**Background**

Owners of small CNC routers, milling jigs and drill stands need a corded milling motor that clamps straight into the machine's tool mount. It plugs into a household socket and turns the cutter; the machine does the guiding. We make power tools.

**Goals**

- Turn 8 mm cutter shanks in wood, plastics and aluminium, with a speed the user can set at least from 6,000 to 22,000 rpm and that holds under load.
- Deliver at least 500 W at the cutter from 230 V, 50 Hz, with no separate control box.
- Let one person change cutters with a 17 mm open spanner and no other tool, tightening to 12 N m.
- Start and stop with one thumb, and stay on unattended.
- Let the owner replace the cord and the motor's wearing parts with hand tools, without disturbing the spindle.

**Constraints**

- Mount: the customary European 43 mm clamping neck, gripped over 24 mm.
- Room behind the mount: 80 x 80 mm. Overall length: at most 330 mm, including the cord's protection.
- Mass: at most 1.7 kg without the cord, because light gantries carry it.
- Cutting force: 150 N sideways at the spindle's nose. Spiral cutters also push and pull along the axis.
- Duty: jobs of up to two hours, with full load in bursts.
- Environment: dry indoor workshops with wood dust and metal chips. Protection IP20.
- Double insulated (class II), with no earth.
- Volume: 20,000 a year, assembled by hand at benches. Pieces must go together with pushes, screws and simple fixtures.
- Our moulds have straight cores and side slides, but no collapsing cores.

The designer's answer:

**What has to turn, and how fast**

I set the range at 5,000 to 25,000 rpm, so that the speeds the brief needs lie inside the control's range and not at its ends. At 25,000 rpm the spindle turns at 2,618 rad/s, so 500 W needs 0.19 N m. I aim for 0.25 N m, or 650 W, and check strength at 0.4 N m. Allowing for losses, I take 1,050 W from the mains: 1,050 / (230 x 0.93) = 4.9 A.

A two-pole induction motor needs 367 Hz for 22,000 rpm, so it needs a converter. So does a brushless motor. By the common rule of 1 µF per watt, the converter's storage capacitor is a can of about 35 x 50 mm. The tail is already full with board, switch and heat sink. The can alone needs more length than the 24 mm that leaving out the commutator would free, and six power transistors have to be placed and cooled as well. A universal motor reaches the speed directly and needs only one triac to control it. I accept its brushes, and make them easy to reach.

The 80 mm room sets the motor's girth. Outside the stator's radius come 3.5 mm of clearance and wall, and the lowest screw lobe stands out another 5.5 mm. A 70 mm stator would make the body 38.5 + 44 = 82.5 mm high. I take 60 mm, which gives 72.5 mm, and find the torque in length: a 37.5 mm rotor, 67 mm long. The air gap is 0.35 mm, which is tight, but it saves field turns and leaves room for thicker wire.

**Keeping the cutting force out of the plastic**

The force acts 27.5 mm ahead of the first bearing's centre. With a single front bearing, the 12 mm shaft would have to resist the tilt over the 155 mm to the rear bearing. Its bending alone would let the nose give about 0.03 mm at 150 N. A deep-groove bearing also has axial play, and a spiral cutter that pushes back harder than the 50 N spring washer at the rear would open it.

So I put two 6002 bearings inside the collar, 14 mm apart, and preload them back to back. The lock disc's hub closes their inner rings on a spacer that is 0.1 mm shorter than the outer one. Both bearing centres lie within the clamped 24 mm, so the force goes straight into the machine. The rear 608 sits in a rubber cup, because a third rigid seat would fight the first two.

The flange could be aluminium: at about 35 cm3 it would weigh 95 g and not 280 g. But when the bearings warm by 50 K, an aluminium seat opens by 0.018 mm and a stainless one by 0.008 mm. The collar is also clamped again and again. I choose stainless steel 304, investment cast, with collar and bearing seat ground in one holding.

**One spanner**

An ER11 collet stops at 7 mm, and an ER16 nut has no 17 mm hexagon. I therefore draw my own collet, with four fingers and an 8-degree cone, under an M16 x 1 nut. Nut, collet and holder are turned from 42CrMo4, hardened and ground. An off-centre lip in the nut draws the collet out, yet lets it go when it is pushed aside.

For the second spanner I substitute a lock pin in the flange. It drops 3.2 mm into one of four notches in a sintered disc on the holder. At 12 N m it carries 12,000 / 12.2 = 980 N. That bends its 6.45 mm shank at 980 x 4.8 / 26.3 = 180 MPa, which case-hardened steel takes easily.

**Air, current and the bare spindle**

The fan sits just behind the flange. It draws air in through louvres at the clean rear end, over controller, brushes and windings, and blows it out at the front. Metal chips will still come in, so the board is potted in its tray.

The user touches the spindle, so the armature needs two barriers. Besides the slot insulation, an unbroken thermoset sleeve runs along the shaft from the fan to the rear bearing, under stack and commutator. The commutator ends 8 mm before the bearing. The housing closes over the shaft's tail with a 2 mm wall, and a Hall sensor on the controller reads the speed magnet through it.

There is no room for a switch beside the stator. The thumb slider therefore pulls a flat rod past the stator's flat side to a two-pole switch in the tail. The slider latches after 5 mm; a press on its rear end rocks it free.

**What the processes ask**

Housing, cover, rear cup and carrier are injection moulded in flame-retardant PA6-GF30, with walls of mostly 1.5 to 3 mm and drafted faces. One core forms both the stator's seat and the rear bearing's, since the air gap depends on their alignment. Undercuts are laid where a side slide can reach them. The laminations are stamped and interlocked, the brush guides and heat sink are stamped from strip and bent, and the shaft is turned, hardened and ground. I buy the bearings, commutator, brushes, switch, triac, potentiometer, thermistor, magnet and screws.

**Order at the bench**

1. The rubber cup, shim and wave washer go into the housing, then the wound stator with its two long screws, then the air guide.
2. Felt, bearings, spacers, circlip and lock pin go into the flange. Holder and lock disc are pressed in, and the balanced armature is screwed into the holder. The motor's torque tightens this thread.
3. This spindle unit slides into the housing. The cover follows, with three screws that hold cover, flange and housing together, then the lock's spring and button.
4. Next come brushes, switch rod, slider and the finished controller, then the cord, then the cup with its single screw, and last the labels, collet and nut.

**Check against the brief**

- **Speed:** the range is set at 5,000 to 25,000 rpm, where 6,000 to 22,000 is asked; reaching it, and holding it under load, are to be tested. I estimate the armature's first critical speed at 28,000 to 33,000 rpm. If the rear mount is softer than I expect, a second mode falls between 21,000 and 25,000, so the first armatures need a run-up, and the rubber cup must become stiffer if that mode shows.
- **500 W at the cutter:** to be tested; my estimate is 650 W.
- **No control box:** met; the controller sits in the rear cup.
- **Mount and shank:** met, with 43 mm over 24 mm, and 8 mm.
- **One 17 mm spanner, 12 N m:** met by calculation. The closest point is the edge of the pin's hole in the flange, at about 170 MPa against a yield of some 205. The nut's lip catches the collet by only 0.45 mm, and play eats into that; drawing out is to be tried on first pieces.
- **One thumb, stays on:** met in the mechanism; the force is to be tested.
- **Replacing cord and brushes:** met in the layout. One screw holds the cup and the spindle stays put, but the name label across the seam must be slit. The cord sleeve's square shoulder must also be worked back through the cup's hole, which is to be tried.
- **Room:** met, at 72.5 mm high and 73.4 mm wide with the slider rocked, in a room of 80 x 80 mm. Length is met at 295 mm of the 330 allowed.
- **Mass:** missed. The target stays at 1.7 kg, and I estimate 2.2 kg. The long motor and the steel flange are the price of power and stiffness. An aluminium flange would save only 0.19 kg, and the other 0.3 kg would have to come out of the motor's length and power. So I ask the buyer: may it weigh 2.2 kg?
- **150 N:** met for the holder's strength; bearing life and axial hold are open. The front bearing carries 150 x 41.5 / 14 = 445 N. With a rating of 5.6 kN that gives (5,600 / 445)^3 = 2,000 million turns, or 1,300 h at full force and speed, before preload and axial force shorten it. By how much, and how warm the preloaded pair runs at 25,000 rpm, has to be worked out. The holder bends at 12 MPa. The preload removes axial play both ways, but a cutter that pulls forward hangs mainly on the lock disc's press fit, whose hold has to be calculated for the loosest fit and then tested.
- **Two-hour jobs:** to be tested, and safe restarting after a power cut is missed. The windings carry about 9.6 A/mm2, which only fan cooling allows, and the controller's dropper resistors may run hot in their potting, so their temperature there must be calculated before release. A thermistor in the field coil stops the motor if it overheats. The slider stays latched meanwhile, so the controller keeps the motor off until the slider has been switched off and on again. After a power cut it can't do so: the switch's two poles cut off the controller as well, so on waking it can't tell returning mains from a push on the slider, and the motor would start by itself. The switch needs a further contact for this. How the controller reads it while waking, and which switch with such a contact fits the carrier, have to be worked out.
- **IP20:** met; the widest vent is 4.2 mm, and the test finger is 12 mm thick. Life in chips is to be tested.
- **Class II:** met in the layout, and to be tested. The shaft keeps its distances. With the front screws 33 mm from the axis, only about 1.3 mm of plastic and 2.4 mm of air would lie between them and the field coils' heads, and chips can bridge the air. So the screws stand 34 mm out, together with their lobes, which makes this wall 34 - 1.75 - 30 = 2.25 mm thick, where I ask for 2 mm. Every motor gets an insulation test.
- **Volume, hand assembly and moulds:** met in the layout, not costed.

I haven't yet put the restart lock for power cuts into the model that follows. It holds up the release, and so do the buyer's answer on mass and the calculations still open above.

design.py (build123d, millimetres) builds the pieces and their assembly, and ends with product, the parts list, where each made piece names the folder of its shop programs. Its other words: bodies: what moves as one, the first standing still; joins: how the copies of a body hold; joints: a tree, each at 0 in the pose drawn; after: joints that move first; holds_by: the pair that keeps a setting, or hand, or load; stops: copies that meet at the end of a range; loops: pins that close a linkage; springs: their two ends; cables: drawn only; order: each copy with the way it comes from, and how far; show: about six seconds of the product at work; stands: false if it is held, hung or bolted down; mounted: what a wall, door or bench holds; comes_out: pulls right out; along: threaded on before the wire is fixed; part_of: the larger machine; in_place: wound, tied or threaded where it sits; yearly: how many are made in a year; spec: the ratings, loads, sizes and flows of such a product; aside: pushed off its place meanwhile; harnesses: wires and cables with their ends, holds and runs, cut to length; fills: oil, gas, sand, potting or vacuum in a vessel, not drawn. Part 1 of 2:

FILE: design.py
"""Milling motor for CNC routers: 230 V, 1050 W, 5,000 to 25,000 rpm, 43 mm collar, 8 mm collet.
x runs along the spindle from the collar's face, which is the datum of all pieces on that axis.
Angles run about x, from +y toward +z. The slider stands latched at ON."""
from functools import cache
from math import cos, hypot, radians, sin, sqrt, tan

from build123d import *


CUT, KEEP = Mode.SUBTRACT, Mode.INTERSECT
DRAFT, WALL = 0.6, 2.5
SLOPE = tan(radians(DRAFT))
SEAT_FIT, STEEL_FIT, PLASTIC_FIT = 0.008, 0.02, 0.08  # interferences
GLUE_GAP = 0.1

# Collet, nut and holder; the thread is ISO metric fine M16 x 1
TIP, SHANK = -28, 8
NUT_D, NUT_END, NUT_AF, HEX_END, NUT_MOUTH = 22, -7, 17, -24, 12
THREAD_D, PITCH, RELIEF_W = 16, 1, 2
NUT_THROAT, NUT_ROOM, ROOM_W, NUT_LIP, LIP_OFFSET = 13, 15, 3, 13.9, 0.4
NUT_RELIEF, NUT_RELIEF_D, RELIEF_OFFSET = -22, 17, -0.25  # the thread's relief lies off centre the other way, and balances the lip
COLLET_NOSE, SLIT_W = 11.6, 0.6
COLLET_D, COLLET_NECK, COLLET_TAIL, COLLET_END, SLIT_END, NOSE_ANGLE, CONE_ANGLE = 14, 12.8, 10, 0, -3, 30, 8
THREAD_END, NECK_D, SHOULDER_D, SHOULDER_X = -6.2, 14.4, 18.8, 0.5
MOUTH, MOUTH_D, SOCKET_D, SOCKET_END = -19, 12.4, 10.2, 2
HOLDER_END, FLATS_D, HOLDER_AF, FLATS_X = 39, 14.6, 12.4, 33
PLUG_D, PLUG_PLAY, PLUG_X, PLUG_THREAD, PLUG_NECK, SHAFT_X, TAP_X, PLUG_FLOOR = 9, 0.01, 28, 8, 6.5, 17, 14.5, 12.5  # the armature's pilot and M8 x 1 thread

# Flange with the European 43 mm clamping neck; ISO 15 bearings as bore, inner ring, outside, width
COLLAR_D, COLLAR_L, TUBE_D, NOSE_HOLE = 43, 24, 46, 19.6
FRONT_BEARING, REAR_BEARING = (15, 20.4, 32, 9), (8, 12.5, 22, 7)  # 6002 and 608 with non-contact seals
FELT_X, FELT_T, FELT_D, FELT_BORE, BEARING_X, WASHER_T = 1.5, 2, 27, SHOULDER_D + 0.2, 4, 1  # the felt runs clear of shoulder and bearing
SPACER_L, PRELOAD = 5, 0.1  # the inner spacer is picked shorter by the pair's measured end play and 0.02
OUTER_SPACER, INNER_SPACER = (SPACER_L, 31.9, 28), (SPACER_L - PRELOAD, 19.5, 15.05)  # length, outside, bore
JOURNAL_D, SEAT_D, SPACER_X, PAIR_END = FRONT_BEARING[0], FRONT_BEARING[2], BEARING_X + FRONT_BEARING[3], BEARING_X + 2 * FRONT_BEARING[3] + SPACER_L
JOURNAL_X, HUB_X = BEARING_X + PRELOAD / 2, PAIR_END - PRELOAD / 2
CLIP_X, CLIP_D, CLIP_W = PAIR_END + WASHER_T, 33.7, 1.3  # DIN 472 groove
SEAT_END, CHAMBER_D = 30.5, 34
ARM_X, TUBE_END, LEG_W, LEG_R, REGISTER_R, TOE = 40, 43.5, 6.8, 28, 30, 2
ARM_W, GUSSET_X = 13, 36

# Spindle lock; its heights are radii from the spindle's axis
LOCK_X, LOCK_ANGLE, BUTTON_W, BUTTON_L, BUTTON_TOP, BUTTON_EDGE, FACET = 35, 230, 8.5, 17, 36.5, 1.8, 32.6
DISC_D, DISC_T, NOTCH_R, NOTCH_W, DISC_BORE, DISC_STEP = 27, 8, 10.8, 8.4, JOURNAL_D + SEAT_FIT - STEEL_FIT, FLATS_X + 0.5
PIN_D, PIN_PLAY, PIN_HEAD, PIN_HEAD_L, STUD_D, STUD_R, PIN_TOP = 6.5, 0.05, 8, 2.5, 4, 27.6, 33
PAD_R, PAD_W, BUTTON_SEAT, BUTTON_CORE = 24.2, 11, 31, 2.6
PIN_SEAT = sqrt(CHAMBER_D**2 - PIN_HEAD**2) / 2
LOCK_STROKE = PIN_SEAT - PIN_HEAD_L - NOTCH_R
LOCK_SPRING = (0.6, 8.2, BUTTON_SEAT - PAD_R)  # wire, outside, fitted length

# Cover and motor housing
BODY_R, FACE_R, CONE_END, JOINT, SEAM = 33.5, 28.5, 30.5, 49, 136
LOBES, SCREW_R, LOBE_R, LOBE_FULL, LOBE_END = (30, 150, 270), 34, 5, 56, 72  # the screws keep a wall of BARRIER toward the field coils
RECESS_D, RECESS_END, SCREW_HOLE = 7.2, 38, 3.8
VENT_W, VENTS = 4.2, ((185, 23), (124, 14), (56, 14), (355, 23), (310, 12))  # angle, width
SCOOP_X, SCOOP_W, SCOOP_DEEP = 32.5, 22.6, 1.9
BORE_R, NECK_R, SPIGOT_R, BULKHEAD, PILOT_DEEP = 31, 28.6, 31.1, 141.5, 18
WINDOW_Y, WINDOW_Z, WINDOW_D = 17.5, 14, 11
BRIDGE_R, BRIDGE_END, POST_Y, POST_Z, TAIL_HOLE = 14.6, 173.5, 17.2, -2, 14
SKIRT_R, SKIRT_END, SKIRT_GAP, CUP_MOUTH, CUP_FIT = 29.1, 168, 25, SPIGOT_R + 0.2, 0.04
LABEL_L, LABEL_W, LABEL_T, LABEL_R, LABELS = 50, 20, 0.2, 2, ((108.5, 180), (80, 270))  # start, angle; the lower one is the rating plate

# Motor; class II: bare live parts keep CREEPAGE from the spindle's metal and enamelled windings 6, or a wall of BARRIER lies between
CREEPAGE, BARRIER = 8, 2
STACK_X, STACK_L, HEAD_L = 62, 67, 7
STACK_END = STACK_X + STACK_L
STATOR_R, STATOR_FLAT, STATOR_HEX, YOKE, HORN, POLE_W, POLE_GAP, TIE_Z, TIE_HOLE = 30, 25, 29, 6, 0.8, 23, 18, 23.2, 3.2
COIL_Y, FRONT_HEAD, REAR_HEAD = 4, (-6.5, 55, 39), (8.5, 49.6, 39)  # the field coils' formed ends as length, outside, bore
COIL_END, LEAD_R, SENSOR_ANGLE, SENSOR = STACK_END + REAR_HEAD[0], 22, -38, (8, 2.5)  # the thermistor's length and diameter
ROTOR_R, AIR_GAP, SLOTS, SLOT_R, TOOTH_W, WEDGE_W, WEDGE_T = 18.75, 0.35, 12, (12.6, 17.75), 2.85, 5.2, 0.25
SHAFT_D, SHAFT_STEP, SHAFT_NECK, SHAFT_END, STACK_BORE = 12, 133, 10, 173, 14.4
FAN_HUB, FAN_X, FAN_PLATE, FAN_END, FAN_R, BLADES, BLADE_L, BLADE_ROOT = 40, 44.5, 46.5, 51.5, 27, 44, 7, 0.7
GUIDE_X, GUIDE_R, GUIDE_LIP = FAN_END + 0.7, 32, 1.2
COMM_X, COMM_L, COMM_R, COMM_BORE, BARS = STACK_END + HEAD_L, 16, 12.5, 13, 24
REAR_X, WAVE_H, SHIM_T, RUBBER = COMM_X + COMM_L + CREEPAGE, 1.5, 0.5, 1.2
WAVE_X = REAR_X + REAR_BEARING[3]
CUP_FLOOR = WAVE_X + WAVE_H + SHIM_T
MAGNET = (3, 12, 8)  # length, outside, bore
CAP_END = SHAFT_END + 1 + BARRIER

# Brush gear; heights are radii
BRUSH_T, BRUSH_W, BRUSH_TOP, BRAID_R = 6, 9, 27, 24
BRASS, BOX_R, EAR_R, STRAP_W, LIP, ARM_SLOT, ARM_STOP = 0.5, (14, 23.3), (24.3, 28.7), 5, 1.6, 1.6, 21
EAR_Y, EAR_Z, EAR_W, EAR_HOLE = 6.5, sum(EAR_R) / 2, 18, 2.4
TAB_W, TAB_H = 2.8, 7.5  # flat terminal 2.8 x 0.5 to DIN 46244
BOX_T, BOX_W = BRUSH_T + 0.1, BRUSH_W + 0.1
BRUSH_X = BULKHEAD + BRASS + BOX_W / 2
ARBOR, ARBOR_D, PEG_D = Vector(13.6, 21.3), 4.3, 2
FEED_WIRE, FEED_R, FEED_LEG, FEED_ARM, FEED_RISE, FEED_KNEE, FEED_TIP = 0.7, 2.75, 6.5, 13, 45, 1.5, 1.5  # torsion spring
FEED_X, FEED_TURNS = BULKHEAD + FEED_WIRE / 2, 6 - (90 - FEED_RISE) / 360

# Slider and rod; heights are distances from the axis toward -y
SLIDER_X, SLIDER_END, SLIDER_W, BEZEL_X, BEZEL_END, BEZEL_W, FLOOR, RIM = 65, 96.5, 19, 60.5, 103, 26, 33.1, 34.4
STROKE, OVERTRAVEL, TILT, PIVOT_X, PIVOT_R, CATCH_X, CATCH = 5, 1, 7, 85, 26.3, 70, 1.2
NOSE_ROOM = 0.7  # the pocket's end takes the thumb's push before the rod meets its own stop
SLIDER_LIFT = (SLIDER_END - PIVOT_X) * tan(radians(TILT))
SLOT_X, SLOT_END, SLOT_W, STEM_W, STUB = 81.5, 93.1, 6.8, 5.2, 0.6
ROD_R, ROD_T, ROD_W, ROD_X, LUG_X, SPRING_Y = 25.3, 3, 11, 78, 157, -23
ROD_SPRING = (0.45, 4.2, LUG_X - BULKHEAD)

# Rear cup
STEP_X, STEP_L, STEP_LEAN, STEP_FILLET, TAIL_R, TAIL_Z = 203, 8, 0.8, 8, 30.5, -2
END_CENTRE, END_R, END_FILLET = (160, 0, -27), 92, 7
NOTCH_X, NOTCH_Z, NOTCH_FLARE = 229, (-15.5, -5), 0.44
LOUVRE_X, LOUVRE_Z, LOUVRE_H, LOUVRE_PITCH, LOUVRE_BLIND = 164.5, -5.8, 3, 5.8, (21.5, 21.5, 0, 0)
CORD_Z, NOSE_END, NOSE_R, NOSE_RISE, NOSE_BLEND, SLEEVE_END, SLEEVE_ROOT = 23.3, 247, 4.3, 0.03, 5, 267, 8
NOSE = ((0, NOSE_R), (2, 6), (4, 8.5), (6.5, 11), (10, 13), (15, 14), (20, 14))  # distance from the nose's end, radius
CORD_D, SLEEVE_TIP = 5.6, 6.6  # the tip keeps a wall round H05RN-F 2 x 0.75
SLEEVE_D = 7  # the neck that lies in the nose
BOSS_X, BOSS_Y = 235, 14

# Controller, potted in its carrier, which bears the two-pole switch and the cord's clamp
BOARD_X, BOARD_END, BOARD_W, BOARD_Z, BOARD_T = 178, 227, 42, 7, 1.6
BOARD = Pos(0, 0, BOARD_Z + BOARD_T) * Rot(180, 0, 0)
RIM_Z, DECK_Z, DECK_TOP, DECK_W, DECK_END, TRAY_FILLET = 2, 11, 13, BOARD_W + 4, BOARD_END + 2, 1
SWITCH_X, SWITCH_Y, SWITCH_H, SWITCH_PINS = (178, 196), (-18, 8), 11, ((192, -4), (192, -12))
TERMINAL_Z, TERMINAL_PITCH, FIELD_SOCKET = 20, 7, (183.8, -11.5)
KNOB_X, KNOB_Z, KNOB_W, KNOB_L, KNOB_SPARE = 185, 16, 3, 4.8, 0.5  # the contacts make and break at half the stroke
PRONG_W, PRONG_PLAY, PRONG_Z = 8, 0.2, DECK_TOP + 0.6
POT_AT, POT_SHAFT, POT_FLAT, POT_END, DIAL_D, DIAL_H = (218.5, 6), 6, 4.5, BOARD_Z - 17.5, 30, 6.4
POT_BODY, DIAL_Z = ((-6.5, 5.5), (-4.9, 4.9), (-6.8, 0)), sum(NOTCH_Z) / 2
TRIAC_AT, TRIAC_PITCH, TRIAC_TAB, SINK_Y, SINK_SCREW_Z, SINK_HOLE = (194, 10), 5, 1.3, 12.7, -9.5, 3.2
SINK_T, SINK_L, SINK_TOP, SINK_BOTTOM, SINK_FOOT = 1.5, 18, 6, -22, 20
CLAMP_X, CLAMP_Y, CLAMP_W, CLAMP_T, GRIP_D, FORK_X, SLEEVE_HEAD = 214, 7, 7, 3, CORD_D - 0.7, 221, 11


def turned(*points):
    """The solid of revolution about X with this outline of (x, radius)."""
    with BuildPart() as solid:
        with BuildSketch():
            Polygon(*points, align=None)
        revolve(axis=Axis.X)
    return solid.part


def ring(x, length, d, bore=0):
    return turned((x, bore / 2), (x + length, bore / 2), (x + length, d / 2), (x, d / 2))


def block(xs, ys, zs):
    return Solid.make_box(xs[1] - xs[0], ys[1] - ys[0], zs[1] - zs[0], Plane((xs[0], ys[0], zs[0])))


def across(x):
    """Sketch plane square to the spindle, in (y, z)."""
    return Plane.YZ.offset(x)


def side(height):
    """Sketch plane on the slider's side, in (x, z)."""
    return Plane.XZ.offset(height)


def outward(angle):
    return Vector(0, cos(radians(angle)), sin(radians(angle)))


def radial(angle, x=0, height=0):
    return Plane(Vector(x, 0, 0) + outward(angle) * height, x_dir=(1, 0, 0), z_dir=outward(angle))


def d_shape(x0, x1, width):
    with BuildSketch() as shape:
        with Locations((x0 + width / 2, 0)):
            Circle(width / 2)
            Rectangle(x1 - x0 - width / 2, width, align=(Align.MIN, Align.CENTER))
    return shape.sketch


def three_flats(radius, flat):
    """A circle with a flat under each screw lobe."""
    with BuildSketch() as shape:
        Circle(radius)
        RegularPolygon(flat, 3, major_radius=False, rotation=90, mode=KEEP)
    return shape.sketch


def on_nose(d):
    return TIP + (d - COLLET_NOSE) / 2 / tan(radians(NOSE_ANGLE)), d / 2


def on_cone(d):
    return MOUTH + (MOUTH_D - d) / 2 / tan(radians(CONE_ANGLE)), d / 2


def drill_point(d):
    return d / 2 * tan(radians(20))


def nut_outline():
    r = NUT_D / 2
    return [(TIP, 7.4), (TIP + 1.3, 9.6), (HEX_END, 9.6), (HEX_END, r - 1), (HEX_END + 1, r), (NUT_END - 1.2, r), (NUT_END, r - 1.2)]


def make_collet_nut():
    groove, thread = on_nose(NUT_THROAT)[0], NUT_RELIEF + RELIEF_W
    with BuildPart() as nut:
        add(turned((TIP, 0), *nut_outline(), (NUT_END, 0)))
        add(turned((TIP, 0), (TIP, NUT_MOUTH / 2), on_nose(NUT_MOUTH), on_nose(NUT_THROAT), (NUT_END, NUT_THROAT / 2), (NUT_END, 0)), mode=CUT)
        add(ring(groove, ROOM_W, NUT_ROOM), mode=CUT)
        with Locations((0, LIP_OFFSET)):  # the off-centre lip draws the collet out of its cone, and lets go of it when it is pushed aside
            add(ring(groove + ROOM_W, RELIEF_W, NUT_LIP), mode=CUT)
        with Locations((0, RELIEF_OFFSET)):
            add(ring(NUT_RELIEF, RELIEF_W, NUT_RELIEF_D), mode=CUT)
        add(ring(thread, NUT_END - thread, THREAD_D), mode=CUT)
        with BuildSketch(across(TIP)):
            Circle(NUT_D / 2)
            RegularPolygon(NUT_AF / 2, 6, major_radius=False, rotation=30, mode=CUT)
        extrude(amount=HEX_END - TIP, mode=CUT)
    return nut.part


def collet_head():
    x, r = on_cone(COLLET_D)
    return [on_nose(COLLET_NOSE), on_nose(COLLET_D), (x - 0.25, r), (x, r - 0.1)]


def make_collet():
    head = collet_head()
    with BuildPart() as collet:
        add(turned((TIP, SHANK / 2), *head, (head[-1][0], COLLET_NECK / 2), on_cone(COLLET_NECK),
                   on_cone(COLLET_TAIL), (COLLET_END, COLLET_TAIL / 2), (COLLET_END, SHANK / 2)))
        with BuildSketch(across(TIP)):
            Rectangle(NUT_D, SLIT_W)
            Rectangle(SLIT_W, NUT_D)
        extrude(amount=SLIT_END - TIP, mode=CUT)
    return collet.part


def holder_ends():
    """Nose and journal, each from its tip to the shoulder."""
    r, seat = THREAD_D / 2, (JOURNAL_D + SEAT_FIT) / 2
    return ([(MOUTH, r - 0.7), (MOUTH + 0.7, r), (SHOULDER_X, r)],
            [(HOLDER_END, FLATS_D / 2), (FLATS_X, FLATS_D / 2), (FLATS_X - 0.7, seat), (JOURNAL_X, seat)])


def make_collet_holder():
    nose, journal = holder_ends()
    pilot, core = PLUG_X - 1, PLUG_THREAD - PITCH
    with BuildPart() as holder:
        add(turned(on_cone(MOUTH_D), *nose, (SHOULDER_X, SHOULDER_D / 2), (JOURNAL_X, SHOULDER_D / 2), *journal[::-1],
                   (HOLDER_END, PLUG_D / 2), (pilot, PLUG_D / 2), (pilot - drill_point(PLUG_D - PLUG_THREAD), PLUG_THREAD / 2),
                   (TAP_X, PLUG_THREAD / 2), (TAP_X, core / 2), (PLUG_FLOOR, core / 2), (PLUG_FLOOR - drill_point(core), 0),
                   (SOCKET_END + drill_point(SOCKET_D), 0), (SOCKET_END, SOCKET_D / 2), on_cone(SOCKET_D)))
        add(ring(THREAD_END, RELIEF_W, NUT_D, NECK_D), mode=CUT)
        with BuildSketch(across(FLATS_X)):  # flats that drive the lock disc
            Circle(SHOULDER_D / 2)
            Rectangle(NUT_D, HOLDER_AF, mode=CUT)
        extrude(amount=HOLDER_END - FLATS_X, mode=CUT)
    return holder.part


def make_lock_disc(bore=DISC_BORE):
    with BuildPart() as disc:
        with BuildSketch(across(HOLDER_END)):
            Circle(DISC_D / 2)
            with PolarLocations(NOTCH_R, 4, LOCK_ANGLE):
                RectangleRounded(DISC_D, NOTCH_W, 0.5, align=(Align.MIN, Align.CENTER), mode=CUT)
        extrude(amount=-DISC_T)
        add(ring(HUB_X, HOLDER_END - HUB_X, INNER_SPACER[1]))  # pressed home, the hub closes the inner rings on their spacer
        with BuildSketch(across(HOLDER_END)):
            Circle(FLATS_D / 2 + 0.1)
            Rectangle(DISC_D, HOLDER_AF + 0.1, mode=KEEP)
        extrude(amount=-DISC_T, mode=CUT)
        add(ring(HUB_X, DISC_STEP - HUB_X, bore), mode=CUT)
    return disc.part


def make_inner_spacer():
    return ring(0, *INNER_SPACER)


def make_outer_spacer():
    return ring(0, *OUTER_SPACER)


def flange_body(stock=0):
    """Collar, tube, three legs and the lock's pad; the casting has stock on its turned faces."""
    fan_room = ring(TUBE_END, 20, 2 * LEG_R)
    with BuildPart() as body:
        add(turned((GUSSET_X, 0), (GUSSET_X, TUBE_D / 2), (ARM_X, LEG_R - 0.5), (ARM_X, REGISTER_R), (JOINT - 1, REGISTER_R), (JOINT - 1, 0)))
        with BuildSketch(across(GUSSET_X)):
            with PolarLocations(SCREW_R / 2, 3, LOBES[0]):
                Rectangle(SCREW_R, ARM_W)
        extrude(amount=JOINT - GUSSET_X, mode=KEEP)
        with BuildSketch(across(ARM_X)):
            with PolarLocations(SCREW_R - 7, 3, LOBES[0]):
                SlotCenterToCenter(14, LEG_W)
        extrude(amount=JOINT + TOE + stock - ARM_X)
        add(fan_room.fillet(0.8, fan_room.faces().sort_by(Axis.X)[0].edges()), mode=CUT)
        add(ring(JOINT + stock, 10, 90, 2 * (REGISTER_R + stock)), mode=CUT)
        add(ring(-stock, COLLAR_L, COLLAR_D + 2 * stock))
        add(ring(COLLAR_L - stock, TUBE_END - COLLAR_L + stock, TUBE_D))
        with BuildSketch(radial(LOCK_ANGLE, 0, PAD_R)):
            add(d_shape(LOCK_X - PAD_W / 2, TUBE_END, PAD_W))
        extrude(amount=-3)
    return body.part


def make_flange():
    with BuildPart() as flange:
        add(flange_body())
        for x, d in (0, NOSE_HOLE), (FELT_X, FELT_D), (BEARING_X, SEAT_D), (SEAT_END, CHAMBER_D):
            add(ring(x, TUBE_END, d), mode=CUT)
        add(ring(CLIP_X, CLIP_W, CLIP_D), mode=CUT)
        chamfer(flange.faces().sort_by(Axis.X)[0].outer_wire().edges(), 0.4)
        with BuildSketch(radial(LOCK_ANGLE, LOCK_X)):
            Circle(PIN_D / 2)
        extrude(amount=BODY_R, mode=CUT)
        with BuildSketch(across(ARM_X)):
            with PolarLocations(SCREW_R, 3, LOBES[0]):
                Circle(SCREW_HOLE / 2)
        extrude(amount=JOINT - ARM_X, mode=CUT)
    return flange.part


def make_felt_ring():
    return ring(0, FELT_T, FELT_D, FELT_BORE)


def pin_outline(shank=PIN_D - PIN_PLAY):
    tip = PIN_SEAT - PIN_HEAD_L
    return [(tip, 0), (tip, PIN_HEAD / 2 - 0.3), (tip + 0.3, PIN_HEAD / 2), (PIN_SEAT, PIN_HEAD / 2), (PIN_SEAT, shank / 2),
            (STUD_R - 0.4, shank / 2), (STUD_R, STUD_D / 2), (PIN_TOP - 0.4, STUD_D / 2), (PIN_TOP, STUD_D / 2 - 0.2), (PIN_TOP, 0)]


def make_lock_pin():
    return turned(*pin_outline())


def make_lock_button():
    """An oval cap, crowned like the cover; pressed home, it still stands out of its recess."""
    bore = (STUD_D - PLASTIC_FIT) / 2
    with BuildPart() as button:
        for height, draft in (BUTTON_SEAT, 0), (BUTTON_TOP + 1, 0.2):
            with BuildSketch(across(height)):
                Ellipse(BUTTON_L / 2 - draft, BUTTON_W / 2 - draft)
        loft()
        Cylinder(BUTTON_TOP, BUTTON_L, rotation=(0, 0, 180), mode=KEEP)
        fillet(button.faces().sort_by(Axis.X)[-1].edges(), BUTTON_EDGE)
        add(turned((STUD_R, 0), (STUD_R, 3.1), (BUTTON_SEAT, 3.15), (BUTTON_SEAT, 0)))  # spigot inside the spring
        add(turned((STUD_R, 0), (STUD_R, bore + 0.1), (STUD_R + 0.8, bore), (PIN_TOP + 1, bore), (PIN_TOP + 1, 0)), mode=CUT)
        with BuildSketch(across(BUTTON_SEAT)), GridLocations(LOCK_SPRING[1] + BUTTON_CORE + 0.4, 0, 2, 1):  # cored ends
            Circle(BUTTON_CORE / 2)
        extrude(amount=PIN_TOP + 1 - BUTTON_SEAT, taper=2, mode=CUT)
    return button.part


def make_spring(wire, outside, length):
    with BuildPart() as spring:
        with BuildSketch():
            Circle(outside / 2)
            Circle(outside / 2 - wire, mode=CUT)
        extrude(amount=length)
    return spring.part


def make_lock_spring():
    return make_spring(*LOCK_SPRING)


def make_switch_spring():
    return make_spring(*ROD_SPRING)


def cover_room():
    return turned((COLLAR_L + WALL, 0), (COLLAR_L + WALL, FACE_R - 1.3), (CONE_END + 0.5, 30.4), (JOINT, 30.6), (JOINT, 0))


def leg_pockets():
    with BuildPart() as pockets:
        with BuildSketch(across(ARM_X)):
            with PolarLocations(SCREW_R - 3, 3, LOBES[0]):
                SlotCenterToCenter(6, LEG_W + 0.5)
        extrude(amount=JOINT - ARM_X, taper=-DRAFT)
    return pockets.part


def scoops():
    """The room over the sloping flats that lead to the side vents."""
    with BuildPart() as room:
        with BuildSketch():
            Polygon((SCOOP_X, BODY_R + 0.1), (JOINT, BODY_R - SCOOP_DEEP), (JOINT, BODY_R + 1.5), align=None)
            mirror(about=Plane.XZ)
        extrude(amount=SCOOP_W, both=True)
        with BuildSketch(side(0)), Locations(((SCOOP_X + JOINT) / 2, 0)):
            Trapezoid(SCOOP_W, JOINT - SCOOP_X, 85, rotation=90)
        extrude(amount=2 * BODY_R, both=True, mode=KEEP)
    return room.part


def vents(reach=BODY_R + 0.2):
    with BuildPart() as room:
        for angle, width in VENTS:
            with BuildSketch(radial(angle, JOINT - VENT_W / 2, FAN_R - 1)):
                Trapezoid(width, VENT_W, 87, rotation=90)
            extrude(amount=reach - FAN_R + 1)
    return room.part


def button_recess(more=0):
    with BuildPart() as room:
        for height, gap in (FACE_R - 2, 0.2), (BODY_R + 0.5, 0.7):
            with BuildSketch(radial(LOCK_ANGLE, LOCK_X, height)):
                Ellipse(BUTTON_W / 2 + gap + more, BUTTON_L / 2 + gap + more)
        loft()
    return room.part


def make_front_cover():
    length, crest = JOINT - COLLAR_L, SCREW_R + LOBE_R
    with BuildPart() as lobes:
        with BuildSketch(across(JOINT)):
            with PolarLocations(SCREW_R - 0.5, 3, LOBES[0]):  # rooted in the cover's face
                SlotCenterToCenter(1, 2 * LOBE_R)
        extrude(amount=-length, taper=DRAFT)
        add(turned((COLLAR_L, 0), (COLLAR_L, FACE_R + 2), (LOCK_X + 1, crest + 0.1), (JOINT, crest + 0.1), (JOINT, 0)), mode=KEEP)
        add(ring(ARM_X, length, 2 * BORE_R), mode=CUT)
    with BuildPart() as cover:
        add(turned((COLLAR_L, TUBE_D / 2 + 0.2), (COLLAR_L, FACE_R), (CONE_END, BODY_R - 0.2), (JOINT, BODY_R), (JOINT, TUBE_D / 2 + 0.2)))
        add(cover_room(), mode=CUT)
        add(scoops(), mode=CUT)
        with BuildSketch(across(JOINT)), PolarLocations(FACET, 1, LOCK_ANGLE):  # thumb flat
            Rectangle(2, 20, align=(Align.MIN, Align.CENTER))
        extrude(amount=-length, taper=-DRAFT, mode=CUT)
        add(lobes.part)
        add(button_recess(), mode=CUT)
        add(vents(), mode=CUT)
        add(leg_pockets(), mode=CUT)
        with BuildSketch(across(RECESS_END)):
            with PolarLocations(SCREW_R, 3, LOBES[0]):
                Circle(RECESS_D / 2)
        extrude(amount=-length, taper=-DRAFT, mode=CUT)
        with BuildSketch(across(RECESS_END)):
            with PolarLocations(SCREW_R, 3, LOBES[0]):
                Circle(SCREW_HOLE / 2)
        extrude(amount=ARM_X - RECESS_END, mode=CUT)
    return cover.part


def housing_room():
    shoulder, floor = SEAM - WALL, BULKHEAD - WALL
    with BuildPart() as room:
        with BuildSketch(across(JOINT)):
            add(three_flats(GUIDE_R, REGISTER_R))
        extrude(amount=GUIDE_LIP)
        with BuildSketch(across(JOINT + TOE)) as bore:
            add(three_flats(BORE_R, REGISTER_R))
        extrude(amount=-TOE)
        extrude(bore.sketch, amount=shoulder - JOINT - TOE, taper=DRAFT)
        add(turned((shoulder, 0), (shoulder, NECK_R), (floor, NECK_R - 0.1), (floor, 0)))
        with BuildSketch(across(BULKHEAD)), Locations((-ROD_R - ROD_T / 2, 0)):  # window for the rod
            Rectangle(ROD_T + 0.3, ROD_W + 0.3)
        extrude(amount=shoulder - BULKHEAD, taper=-DRAFT)
    return room.part


def bridge_room():
    """Room for the commutator, the rubber cup's seat with its lead-in, and a blind hole for the magnet."""
    seat, floor = REAR_BEARING[2] / 2 + RUBBER, CUP_FLOOR + RUBBER
    with BuildPart() as room:
        for x, y, z in (SEAM, BRIDGE_R + 0.3, BRIDGE_R + 1.8), (REAR_X, BRIDGE_R - 0.2, BRIDGE_R - 0.1):  # more draft where it is open between the legs
            with BuildSketch(across(x)):
                Ellipse(y, z)
        loft()
        add(turned((REAR_X, 0), (REAR_X, seat + 0.5), (REAR_X + 1, seat), (floor, seat - 0.1),
                   (floor, TAIL_HOLE / 2 + 0.1), (CAP_END - BARRIER, TAIL_HOLE / 2), (CAP_END - BARRIER, 0)))
    return room.part


def stator_room():
    """Lead-in, seat and shoulder for the stator."""
    return turned((JOINT, 0), (JOINT, STATOR_R + 0.6), (STACK_END - 16, STATOR_R), (STACK_END, STATOR_R),
                  (STACK_END, STATOR_R - 2.2), (BULKHEAD, STATOR_R - 2.5), (BULKHEAD, 0))


def rib(angle, start, crest, offset=0):
    """A rib along the housing's bore, with a level crest and drafted flanks."""
    length = BULKHEAD - WALL - start
    with BuildPart() as part:
        with BuildSketch(radial(angle, start + length / 2, crest)):
            with Locations((0, offset)):
                Trapezoid(1 + 2 * SLOPE * length, length, 90 - DRAFT, rotation=90)
        extrude(amount=BORE_R - crest)
        add(ring(start, length, 2 * BORE_R), mode=KEEP)
    return part.part


def make_motor_housing():
    floor, boss, cap = BULKHEAD - WALL, REAR_BEARING[2] / 2 + RUBBER + BARRIER, TAIL_HOLE / 2 + BARRIER
    posts = Locations((POST_Y, POST_Z), (-POST_Y, POST_Z))
    with BuildPart() as lobe:
        with BuildSketch():
            with Locations((LOBE_FULL, 0)):
                Ellipse(LOBE_END - LOBE_FULL, LOBE_R)
                Rectangle(LOBE_END, 2 * LOBE_R, align=Align.MIN, mode=KEEP)
                Rectangle(LOBE_FULL - JOINT, LOBE_R, align=(Align.MAX, Align.MIN))
        revolve(axis=Axis.X)
    with BuildPart() as bridge:  # two legs carry the rear bearing in a boss that is shut toward the controller
        with BuildSketch(across(BULKHEAD)):
            Circle(BRIDGE_R + WALL)
            Rectangle(2 * BODY_R, 18, mode=KEEP)
        extrude(amount=REAR_X + WALL - BULKHEAD, taper=DRAFT)
        add(turned((REAR_X, 0), (REAR_X, boss + 0.15), (BRIDGE_END, boss), (BRIDGE_END, cap + 0.1), (CAP_END, cap), (CAP_END, 0)))
        with BuildSketch(across(BRIDGE_END)), Locations((0, POST_Z)):  # posts for the carrier
            SlotCenterToCenter(2 * POST_Y, 6)
        extrude(amount=BULKHEAD - BRIDGE_END, taper=-DRAFT)
    with BuildPart() as skirt:  # two shells that take side loads off the cup's screw
        add(turned((BULKHEAD, SKIRT_R), (BULKHEAD, SPIGOT_R - 0.1), (SKIRT_END, SPIGOT_R - 0.4), (SKIRT_END, SKIRT_R + 0.3)))
        with BuildSketch(across(BULKHEAD)):
            Rectangle(SKIRT_GAP, 2 * BODY_R)
        extrude(amount=SKIRT_END - BULKHEAD, taper=-1, mode=CUT)
        for x, size in (BULKHEAD, (2.7, 2)), (SKIRT_END, (2.4, 1.5)):  # shelf under the rod
            with BuildSketch(across(x)):
                with Locations((-SKIRT_R - 0.4, -ROD_W / 2 - 0.1)):
                    Rectangle(*size, align=(Align.MIN, Align.MAX))
        loft()
    with BuildPart() as crush_ribs:  # take up the cup's play
        crest = CUP_MOUTH + CUP_FIT / 2
        add(turned((SEAM, REGISTER_R), (SEAM, crest), (SKIRT_END, crest - (SKIRT_END - SEAM) * SLOPE), (SKIRT_END, REGISTER_R)))
        with BuildSketch(across(SEAM)):
            with PolarLocations(SPIGOT_R, 4, 45):
                Rectangle(6, 1.6)
        extrude(amount=SKIRT_END - SEAM, taper=DRAFT, mode=KEEP)
    with BuildPart() as housing:
        add(turned((JOINT, 0), (JOINT, BODY_R - 0.4), (JOINT + 0.4, BODY_R), (SEAM - 0.4, BODY_R), (SEAM, BODY_R - 0.4),
                   (SEAM, SPIGOT_R), (BULKHEAD, SPIGOT_R - 0.1), (BULKHEAD, 0)))
        add([Rot(angle + 180, 0, 0) * Pos(0, -SCREW_R, 0) * lobe.part for angle in LOBES])
        with BuildSketch(side(BORE_R - 0.5)):
            add(d_shape(BEZEL_X, BEZEL_END + 1, BEZEL_W))
        extrude(amount=RIM - BORE_R + 0.5, taper=25)
        with BuildSketch(side(FLOOR)):
            add(d_shape(SLIDER_X - NOSE_ROOM, BEZEL_END + 0.5, SLIDER_W + 0.6))
        extrude(amount=2, mode=CUT)
        with BuildSketch(side(FLOOR)), Locations((SLIDER_END + 3.5, 0)):  # index that the slider uncovers at ON
            Rectangle(1, 4)
        extrude(amount=-0.3, mode=CUT)
        add(housing_room(), mode=CUT)
        add([rib(angle, STACK_X - 2, STATOR_R - 3) - stator_room() for angle in (55, 125, 235, 305)])  # stator seats
        add([rib(180, ROD_X - 2, ROD_R + ROD_T + 0.15, s * (ROD_W / 2 - 0.7)) for s in (-1, 1)])  # rod rails
        with BuildSketch(across(STACK_END)):  # bosses for the stator's screws
            with PolarLocations(TIE_Z, 2, 90):
                Circle(3.2)
                Rectangle(BORE_R - TIE_Z, 2.4, align=(Align.MIN, Align.CENTER))
        extrude(amount=floor - STACK_END, taper=-DRAFT)
        with BuildSketch(across(floor)):  # bosses for the brush guides
            with GridLocations(2 * EAR_Y, 2 * EAR_Z, 2, 2):
                Circle(2.4)
        extrude(amount=-4, taper=DRAFT)
        peg = ARBOR - (FEED_R + (FEED_WIRE + PEG_D) / 2, FEED_LEG - PEG_D)
        for place, d, height in (ARBOR, ARBOR_D, 8), (peg, PEG_D, 3):  # arbors and stops for the brush springs
            with BuildSketch(across(BULKHEAD)), Locations(place, -place):
                Circle(d / 2)
            extrude(amount=height, taper=DRAFT)
        add([bridge.part, skirt.part, crush_ribs.part])
        add(bridge_room(), mode=CUT)
        with BuildSketch(across(floor)):
            with GridLocations(2 * WINDOW_Y, 2 * WINDOW_Z, 2, 2):
                Circle(WINDOW_D / 2)
        extrude(amount=WALL, mode=CUT)
        for x, depth, d, places in ((JOINT, PILOT_DEEP, 2.9, PolarLocations(SCREW_R, 3, LOBES[0])), (STACK_END, 9.8, 2.4, PolarLocations(TIE_Z, 2, 90)),
                                    (BULKHEAD, -7, 1.8, GridLocations(2 * EAR_Y, 2 * EAR_Z, 2, 2)), (BRIDGE_END, -10, 2.4, posts),
                                    (floor, PILOT_DEEP, 3, posts)):
            with BuildSketch(across(x)):  # screw pilots and cored posts
                with Locations(*places.local_locations):
                    Circle(d / 2)
            extrude(amount=depth, taper=DRAFT, mode=CUT)
        add(block((SLOT_X, SLOT_END), (-RIM, -STATOR_R), (-SLOT_W / 2, SLOT_W / 2)), mode=CUT)
        with BuildSketch(side(FLOOR)):  # catch for the slider's tooth
            with Locations((CATCH_X + 0.1, 0)):
                Rectangle(3.4 + OVERTRAVEL, 8, align=(Align.MAX, Align.CENTER))
        extrude(amount=-CATCH - 0.1, taper=15, mode=CUT)
    return housing.part


def guide_room():
    """The fan's room, with gaps for the flange's toes."""
    with BuildPart() as room:
        add(turned((JOINT, 0), (JOINT, BORE_R - 1.5), (GUIDE_X, BORE_R - 2.5), (GUIDE_X, 0)))
        with BuildSketch(across(GUIDE_X)):
            with PolarLocations(REGISTER_R, 3, LOBES[0]):
                Rectangle(10, 23)
        extrude(amount=JOINT - GUIDE_X, taper=-4)
    return room.part


def make_air_guide():
    lip, back, eye = JOINT + GUIDE_LIP, GUIDE_X + 1.4, FAN_R - BLADE_L + 1
    with BuildPart() as guide:
        add(turned((JOINT, eye), (JOINT, GUIDE_R - 0.15), (lip, GUIDE_R - 0.15), (lip, BORE_R - 0.2), (back, BORE_R - 1.5), (back, eye)))
        add(guide_room(), mode=CUT)
        split(bisect_by=Plane.XY.offset(BORE_R), keep=Keep.BOTTOM)  # a flat on the lip keeps the gate's scar off the housing
    return guide.part


def make_fan():
    bore = (SHAFT_D - PLASTIC_FIT) / 2
    with BuildPart() as fan:
        add(turned((FAN_HUB, bore), (FAN_HUB, 8.3), (FAN_X - 1.2, 8.4), (FAN_X, 9.6), (FAN_X, FAN_R), (FAN_PLATE, FAN_R),
                   (FAN_PLATE, bore + 0.3), (FAN_PLATE - 0.6, bore)))
        with BuildSketch(across(FAN_PLATE)):
            with PolarLocations(FAN_R - BLADE_L / 2 - 0.1, BLADES):
                Rectangle(BLADE_L, 1.2)
        extrude(amount=FAN_END - FAN_PLATE, taper=DRAFT)
        fillet(fan.edges().filter_by(GeomType.LINE).filter_by(lambda edge: edge.length > BLADE_L - 1).group_by(Axis.X)[-2], BLADE_ROOT)
    return fan.part


def shaft_ends(stock=0):
    """Front and rear outline, each from its tip to the bar. The motor's torque tightens the thread."""
    thread, plug, neck = PLUG_THREAD / 2, (PLUG_D - PLUG_PLAY) / 2 + stock, SHAFT_NECK / 2
    seat, tail = (REAR_BEARING[0] + SEAT_FIT) / 2 + stock, (MAGNET[2] - 2 * GLUE_GAP) / 2
    return ([(SHAFT_X, thread - 0.7), (SHAFT_X + 0.7, thread), (PLUG_X, thread), (PLUG_X + 0.8, plug), (HOLDER_END - stock, plug), (HOLDER_END - stock, SHAFT_D / 2)],
            [(SHAFT_END, tail - 0.2), (SHAFT_END - 0.2, tail), (WAVE_X + 1.5, tail), (WAVE_X + 0.3, seat), (REAR_X, seat),
             (REAR_X, neck), (SHAFT_STEP, neck), (SHAFT_STEP - 1, SHAFT_D / 2)])


def make_armature_shaft():
    front, rear = shaft_ends()
    with BuildPart() as shaft:
        add(turned((SHAFT_X, 0), *front, *rear[::-1], (SHAFT_END, 0)))
        add(ring(PLUG_X, -RELIEF_W, SHAFT_D, PLUG_NECK), mode=CUT)
    return shaft.part


def stack_bore():
    """Four notches key the stack to the insulation that is moulded into it."""
    with BuildSketch() as bore:
        Circle(STACK_BORE / 2)
        with PolarLocations(STACK_BORE / 2, 4):
            Circle(0.5)
    return bore.sketch


def make_shaft_insulation():
    """One unbroken sleeve from the fan to the rear bearing, under stack, winding and commutator."""
    with BuildPart() as sleeve:
        for start, end in (FAN_PLATE, STACK_X), (STACK_END, COMM_X):
            add(ring(start, end - start, SHAFT_D + 2 * BARRIER))
        with BuildSketch(across(STACK_X)):
            add(stack_bore())
        extrude(amount=STACK_L)
        add(ring(COMM_X, REAR_X - 0.5 - COMM_X, COMM_BORE - GLUE_GAP))
        add(make_armature_shaft(), mode=CUT)
    return sleeve.part


def rotor_slots(top):
    with BuildSketch() as slots:
        RegularPolygon(top, SLOTS, major_radius=False)
        Circle(SLOT_R[0], mode=CUT)
        with PolarLocations(ROTOR_R / 2, SLOTS):
            Rectangle(ROTOR_R, TOOTH_W, mode=CUT)
        fillet(slots.vertices(), 0.5)
    return slots.sketch


def make_rotor_stack():
    with BuildPart() as stack:
        with BuildSketch(across(STACK_X)):
            Circle(ROTOR_R)
            add(stack_bore(), mode=CUT)
            add(rotor_slots(SLOT_R[1]), mode=CUT)
            with PolarLocations(ROTOR_R, SLOTS, 180 / SLOTS):
                Rectangle(4, 1.8, mode=CUT)
        extrude(amount=STACK_L)
    return stack.part


def make_slot_wedge():
    return block((0, STACK_L), (-WEDGE_W / 2, WEDGE_W / 2), (0, WEDGE_T))


def make_rotor_winding():
    core, top = SHAFT_D / 2 + BARRIER + 0.1, SLOT_R[1] - WEDGE_T - 0.1
    with BuildPart() as winding:
        with BuildSketch(across(STACK_X)):
            add(rotor_slots(SLOT_R[1] - WEDGE_T))
        extrude(amount=STACK_L)
        for x, way in (STACK_X, -1), (STACK_END, 1):  # the rear head runs on to the commutator's hooks, under a band of glass cord
            head = ring(x, way * HEAD_L, 2 * top, 2 * core)
            add(head.fillet(4, head.faces().sort_by(Axis.X)[-(way > 0)].outer_wire().edges()))
    return winding.part


def coil_room():
    """Section of the two sides of the field coil at +y."""
    with BuildSketch() as room:
        Circle(STATOR_R - YOKE)
        Circle(ROTOR_R + AIR_GAP + HORN, mode=CUT)
        Rectangle(2 * STATOR_R, POLE_W, mode=CUT)
        Rectangle(STATOR_FLAT - YOKE, 2 * STATOR_R, align=(Align.MIN, Align.CENTER), mode=KEEP)
    return room.sketch


def make_stator_stack():
    with BuildPart() as stack:
        with BuildSketch(across(STACK_X)):
            Circle(STATOR_R)
            Rectangle(2 * STATOR_FLAT, 2 * BODY_R, mode=KEEP)
            RegularPolygon(STATOR_HEX, 6, major_radius=False, mode=KEEP)  # clear of the flats under the housing's lobes
            Circle(ROTOR_R + AIR_GAP, mode=CUT)
            Rectangle(POLE_GAP, 2 * (ROTOR_R + 2 * HORN), mode=CUT)  # gaps between the pole tips
            with PolarLocations(0, 2):
                add(coil_room(), mode=CUT)
            with PolarLocations(TIE_Z, 2, 90):
                Circle(TIE_HOLE / 2 + 1.1)
                Circle(TIE_HOLE / 2, mode=CUT)
        extrude(amount=STACK_L)
    return stack.part


def make_field_coil():
    with BuildPart() as coil:
        with BuildSketch(across(STACK_X)):
            add(coil_room())
        extrude(amount=STACK_L)
        for head, end in (ring(STACK_X, *FRONT_HEAD), 0), (ring(STACK_END, *REAR_HEAD), -1):
            add(head.fillet(2, head.faces().sort_by(Axis.X)[end].edges()) & block((0, BULKHEAD), (0, STATOR_R), (-TIE_Z, TIE_Z)))
        split(bisect_by=side(-COIL_Y), keep=Keep.BOTTOM)
        with Locations(outward(SENSOR_ANGLE) * LEAD_R):  # a pin leaves this pocket between the turns, for the thermistor
            add(ring(COIL_END, -SENSOR[0], SENSOR[1] + GLUE_GAP), mode=CUT)
    return coil.part


def make_commutator_hub():
    return ring(COMM_X, COMM_L, 2 * COMM_R - 4, COMM_BORE)


def make_commutator_bars():
    with BuildPart() as bars:
        add(ring(COMM_X, COMM_L, 2 * COMM_R, 2 * COMM_R - 4))
        add(ring(COMM_X, 2.4, 2 * COMM_R + 2.4, 2 * COMM_R - 4))  # hooks, folded shut
        with BuildSketch(across(COMM_X)):
            with PolarLocations(COMM_R, BARS):
                Rectangle(6, 0.5)
        extrude(amount=COMM_L, mode=CUT)
    return bars.part


def make_bearing_cup():
    """Lightly squeezed and greased, so that the wave washer can move the outer ring; both ends have a lead-in."""
    bore, end = REAR_BEARING[2] / 2 - 0.05, CUP_FLOOR + RUBBER
    outside = bore + RUBBER + 0.1
    return turned((REAR_X, bore), (REAR_X - 1.2, bore + 0.7), (REAR_X - 1.2, outside), (end - 1, outside - 0.1), (end, outside - 0.5),
                  (end, TAIL_HOLE / 2 + 0.5), (CUP_FLOOR, TAIL_HOLE / 2 + 0.5), (CUP_FLOOR, bore))


def make_brush_guide():
    with BuildPart() as guide:
        with BuildSketch(Plane.XY.offset(BOX_R[0])):
            with Locations((BRUSH_X, 0)):
                RectangleRounded(BOX_W + 2 * BRASS, BOX_T + 2 * BRASS, 2 * BRASS)
                RectangleRounded(BOX_W, BOX_T, BRASS, mode=CUT)
                Rectangle(BOX_W, BOX_T - 2 * BRASS - 2 * LIP, align=(Align.MIN, Align.CENTER), mode=CUT)
        extrude(amount=BOX_R[1] - BOX_R[0])
        with BuildSketch(side(0)), Locations((BRUSH_X, ARM_STOP)):  # the spring lands in this slot when the brush is worn out
            Rectangle(ARM_SLOT, BOX_W, align=(Align.CENTER, Align.MIN))
        extrude(amount=-BOX_T, mode=CUT)
        with BuildSketch(across(BULKHEAD)):
            with Locations((0, BOX_R[1])):
                Rectangle(STRAP_W, EAR_Z - BOX_R[1], align=(Align.CENTER, Align.MIN))
            with Locations((0, EAR_Z)):
                Rectangle(EAR_W, EAR_R[1] - EAR_R[0])
                with GridLocations(2 * EAR_Y, 0, 2, 1):
                    Circle(EAR_HOLE / 2, mode=CUT)
        extrude(amount=BRASS)
        with BuildSketch(Plane((BULKHEAD + 2 * BRASS, -EAR_W / 2, EAR_R[0]))):  # tab for the brush's lead
            Circle(2 * BRASS)
            Circle(BRASS, mode=CUT)
            Rectangle(2, 2, align=Align.MAX, mode=KEEP)
            with Locations((0, -2 * BRASS)):
                Rectangle(TAB_H, BRASS, align=Align.MIN)
        extrude(amount=TAB_W)
    return guide.part


def make_brush_carbon():
    with BuildPart() as carbon:
        with BuildSketch(Plane((BRUSH_X, 0, 0))) as section:
            Rectangle(BRUSH_W, BRUSH_T)
            chamfer(section.vertices(), 0.5)
        extrude(amount=BRUSH_TOP)
        add(ring(COMM_X, COMM_L, 2 * COMM_R), mode=CUT)
        with Locations((BRUSH_X, 0, BRUSH_TOP)):  # groove for the spring
            Box(ARM_SLOT, BRUSH_T, 2, mode=CUT)
    return carbon.part


def make_brush_lead():
    """Copper braid with a push-on receptacle."""
    back, y, z = BRUSH_X + BRUSH_W / 2, -EAR_W / 2 - 1.5 * BRASS, EAR_R[0] + TAB_W / 2
    with BuildPart() as lead:
        with BuildLine() as way:
            FilletPolyline((back, 0, BRAID_R), (back + 4.5, 0, BRAID_R), (back + 4.5, y, z), (back, y, z), radius=2.5)
        with BuildSketch(across(back)), Locations((0, BRAID_R)):
            Circle(0.6)
        sweep(path=way.line)
        with BuildSketch(across(back)), Locations((y, z)):
            RectangleRounded(1.8, TAB_W + 1, 0.6)
        extrude(amount=-7)
        with BuildSketch(across(back - 1)), Locations((y, z)):
            Rectangle(BRASS - STEEL_FIT, TAB_W)
        extrude(amount=-6, mode=CUT)
    return lead.part


def make_brush_spring():
    height, heading = BRUSH_X - FEED_X, Vector(-1, 0).rotate(Axis.Z, -FEED_RISE)
    root = heading.rotate(Axis.Z, 90) * FEED_R + (0, 0, height)
    with BuildPart() as spring:
        with BuildLine() as way:
            arm = Line(root, root + heading * FEED_ARM)
            knee = JernArc(arm @ 1, heading, FEED_KNEE, 90 + FEED_RISE)
            Line(knee @ 1, knee @ 1 + (0, -FEED_TIP))
        with BuildSketch(Plane(root, z_dir=heading)):
            Circle(FEED_WIRE / 2)
        sweep(path=way.line)
        with BuildSketch(side(0)), Locations((-FEED_R, 0)):
            Circle(FEED_WIRE / 2)
        extrude(amount=FEED_LEG)
        coil = FEED_WIRE + 0.04
        add(Pos(0, 0, -coil / 2) * make_spring(coil, 2 * FEED_R + coil, height + coil))
    return spring.part


def make_slider():
    base = FLOOR + 0.1
    grip = [(88 + k, base + 3.6 + 0.1 * k + 0.4 * (k % 2)) for k in range(7)]
    with BuildPart() as slider:
        add(turned((SLIDER_X - 1, 0), (SLIDER_X - 1, base + 1.3), (73, base + 3.4), (74, base + 4.5), (77, base + 4.7), (79, base + 2.9),
                   (84, base + 2.8), *grip, (SLIDER_END - 1, base + 4.7), (SLIDER_END + 1, base + 4), (SLIDER_END + 1, 0)))
        add(ring(79, 8, 2 * base + 10, 2 * base + 5) & block((SLIDER_X, SLIDER_END), (-2 * base, 0), (-7.5, 7.5)), mode=CUT)  # the thumb's saddle, sunk between two rims
        with BuildSketch(side(base)) as plan:
            add(d_shape(SLIDER_X, SLIDER_END, SLIDER_W))
            fillet(plan.vertices().group_by(Axis.X)[-1], 1.5)
        extrude(amount=6, taper=2, mode=KEEP)
        with BuildSketch():  # the rear end stands clear of the floor, so that it can rock
            Polygon((PIVOT_X, -base), (SLIDER_END, -base - SLIDER_LIFT), (SLIDER_END, -base), align=None)
        extrude(amount=SLIDER_W, both=True, mode=CUT)
        add(block((73, 77.5), (-base - 1.6, -base), (-7, 7)), mode=CUT)  # cored under the ridge
        with BuildSketch(side(base)):  # latch tooth
            with Locations((CATCH_X, 0)):
                Rectangle(3, 7, align=(Align.MAX, Align.CENTER))
        extrude(amount=-CATCH - 0.1, taper=15)
        with BuildSketch(Plane((PIVOT_X, -PIVOT_R, 0))):  # two sprung legs
            Polygon((-1, 0), (-2.2, PIVOT_R - base - 0.5), (2.2, PIVOT_R - base - 0.5), (1, 0), align=None)
        extrude(amount=STEM_W / 2, both=True)
        with BuildSketch(Plane((PIVOT_X, -PIVOT_R, 0))):  # their pivots snap into the rod
            Circle(1)
        extrude(amount=STEM_W / 2 + STUB, both=True)
        with BuildSketch(across(PIVOT_X)):  # lead-in
            Polygon((1 - PIVOT_R, STEM_W / 2), (1 - PIVOT_R, STEM_W), (-PIVOT_R, STEM_W / 2 + STUB), align=None)
            mirror(about=Plane.XZ)
        extrude(amount=2, both=True, mode=CUT)
        with BuildSketch(side(base + 0.4)):
            with Locations((PIVOT_X, 0)):
                Rectangle(6, STEM_W - 2.2)
        extrude(amount=-10, taper=-DRAFT, mode=CUT)
    return slider.part

def make_switch_rod():
    end, inside = KNOB_X + PRONG_W / 2, -DECK_W / 2 - 0.6
    with BuildPart() as rod:
        with BuildSketch(side(ROD_R)):
            with Locations((ROD_X, 0)):
                Rectangle(end - ROD_X, ROD_W, align=(Align.MIN, Align.CENTER))
            with Locations((PIVOT_X, 0)):
                Rectangle(4.4, STEM_W + 0.2, mode=CUT)
        extrude(amount=ROD_T)
        with BuildSketch(Plane((PIVOT_X, 1 - PIVOT_R, 0))):  # seats for the slider's pivots
            SlotCenterToCenter(2, 2.2, rotation=90)
        extrude(amount=STEM_W / 2 + STUB + 0.2, both=True, mode=CUT)
        with BuildSketch(), Locations((end, -ROD_R - ROD_T)):  # a fork reaches over the carrier and drives the switch's knob both ways
            Rectangle(PRONG_W, ROD_R + ROD_T + SWITCH_Y[0] - 0.4, align=(Align.MAX, Align.MIN))
        extrude(amount=KNOB_Z + 1.5, taper=DRAFT)
        with BuildSketch(across(end)):
            Polygon((-ROD_R, 0), (0, 0), (0, PRONG_Z), (inside, PRONG_Z), (inside, ROD_W / 2), align=None)
        extrude(amount=-PRONG_W, mode=CUT)
        add(block((KNOB_X - KNOB_W / 2 - PRONG_PLAY, KNOB_X + KNOB_W / 2 + PRONG_PLAY), (inside, 0), (0, BORE_R)), mode=CUT)
        add(ring(ROD_X, end - ROD_X, 2 * BORE_R - 1.6), mode=KEEP)
        with BuildSketch(side(ROD_R)):  # spring seat
            with Locations((LUG_X, 0)):
                Rectangle(WALL, 5, align=(Align.MIN, Align.CENTER))
        extrude(amount=-4.4)
        with BuildSketch(across(LUG_X)):  # spring guide, whose tip is the forward stop
            with Locations((SPRING_Y, 0)):
                Circle(1.5)
        extrude(amount=BULKHEAD + OVERTRAVEL - LUG_X, taper=1)
    return rod.part


def step_cone(inset, ahead):
    """The slanted shoulder between the cup's barrel and its tail."""
    with BuildPart() as cone:
        for t in -13, 1.25:
            r, z = BODY_R + t * (TAIL_R - BODY_R) - inset, t * TAIL_Z
            with BuildSketch(Plane((STEP_X - ahead + t * STEP_L + STEP_LEAN * z, 0, z), x_dir=(0, 1, 0), z_dir=(1, 0, -STEP_LEAN))):
                Ellipse(r, r * hypot(1, STEP_LEAN))
        loft(ruled=True)
    return cone.part


def cord_nose(wall):
    """It carries on the sleeve's upper line, and flares down into the tail."""
    with BuildPart() as nose:
        for back, r in NOSE:
            with BuildSketch(across(NOSE_END - back - wall)), Locations((0, CORD_Z + NOSE_R + NOSE_RISE * back - r - wall / 2)):
                Circle(r - wall / 3)
        loft()
    return nose.part


@cache
def cup_body(wall=0):
    """The rear cup's outside or, with a wall, the drafted room in it."""
    mouth, narrowing = (CUP_MOUTH, SLOPE) if wall else (BODY_R, 0)
    low, high, flare = NOTCH_Z[0] - 0.65 * wall, NOTCH_Z[1] + 0.65 * wall, 30 * NOTCH_FLARE
    with BuildPart() as tail:
        add(Pos(0, 0, TAIL_Z) * Rot(-90, 0, 0) * turned((170, 0), (170, TAIL_R - wall + 35 * narrowing), (260, TAIL_R - wall - 55 * narrowing), (260, 0)))
        with Locations(END_CENTRE):
            Cylinder(END_R - wall, 80, rotation=(90, 0, 180), mode=KEEP)
        fillet(tail.faces().sort_by(Axis.X)[-1].edges(), END_FILLET - wall)
        add(cord_nose(wall))
        if not wall:
            fillet(tail.edges(Select.NEW), NOSE_BLEND)
        with BuildSketch(side(0)) as notch:
            with Locations((NOTCH_X - wall, 0)):
                Polygon((0, high), (0, low), (30, low - flare), (30, high + flare), align=None)
            if wall:
                fillet(notch.vertices().group_by(Axis.X)[0], wall)
        extrude(amount=BODY_R, both=True, mode=CUT)
        if wall:  # no sharp inside corners round the notch
            fillet(tail.edges(Select.NEW), wall / 2)
    with BuildPart() as body:
        add(Rot(-90, 0, 0) * turned((SEAM, 0), (SEAM, mouth), (SEAM + 110, mouth - 110 * narrowing), (SEAM + 110, 0)))
        add(step_cone(wall, wall), mode=KEEP)
        fillet(body.edges(Select.NEW), STEP_FILLET - wall)
        add(tail.part)
    return body.part


def louvre(k, blind=0):
    z = LOUVRE_Z + k * LOUVRE_PITCH
    start, end = LOUVRE_X + k * LOUVRE_PITCH + blind, STEP_X + STEP_L - 3 + STEP_LEAN * z
    return (start, z), (end, z), (end + STEP_LEAN * LOUVRE_H, z + LOUVRE_H), (start + LOUVRE_H, z + LOUVRE_H)


def side_cuts(outline, floor):
    """An outline in (x, z), sunk into both sides of the cup as far as the solid floor."""
    with BuildPart() as cuts:
        with BuildSketch(side(8)):
            add(outline)
        extrude(amount=BODY_R)
        add(floor, mode=CUT)
        mirror(about=Plane.XZ)
    return cuts.part
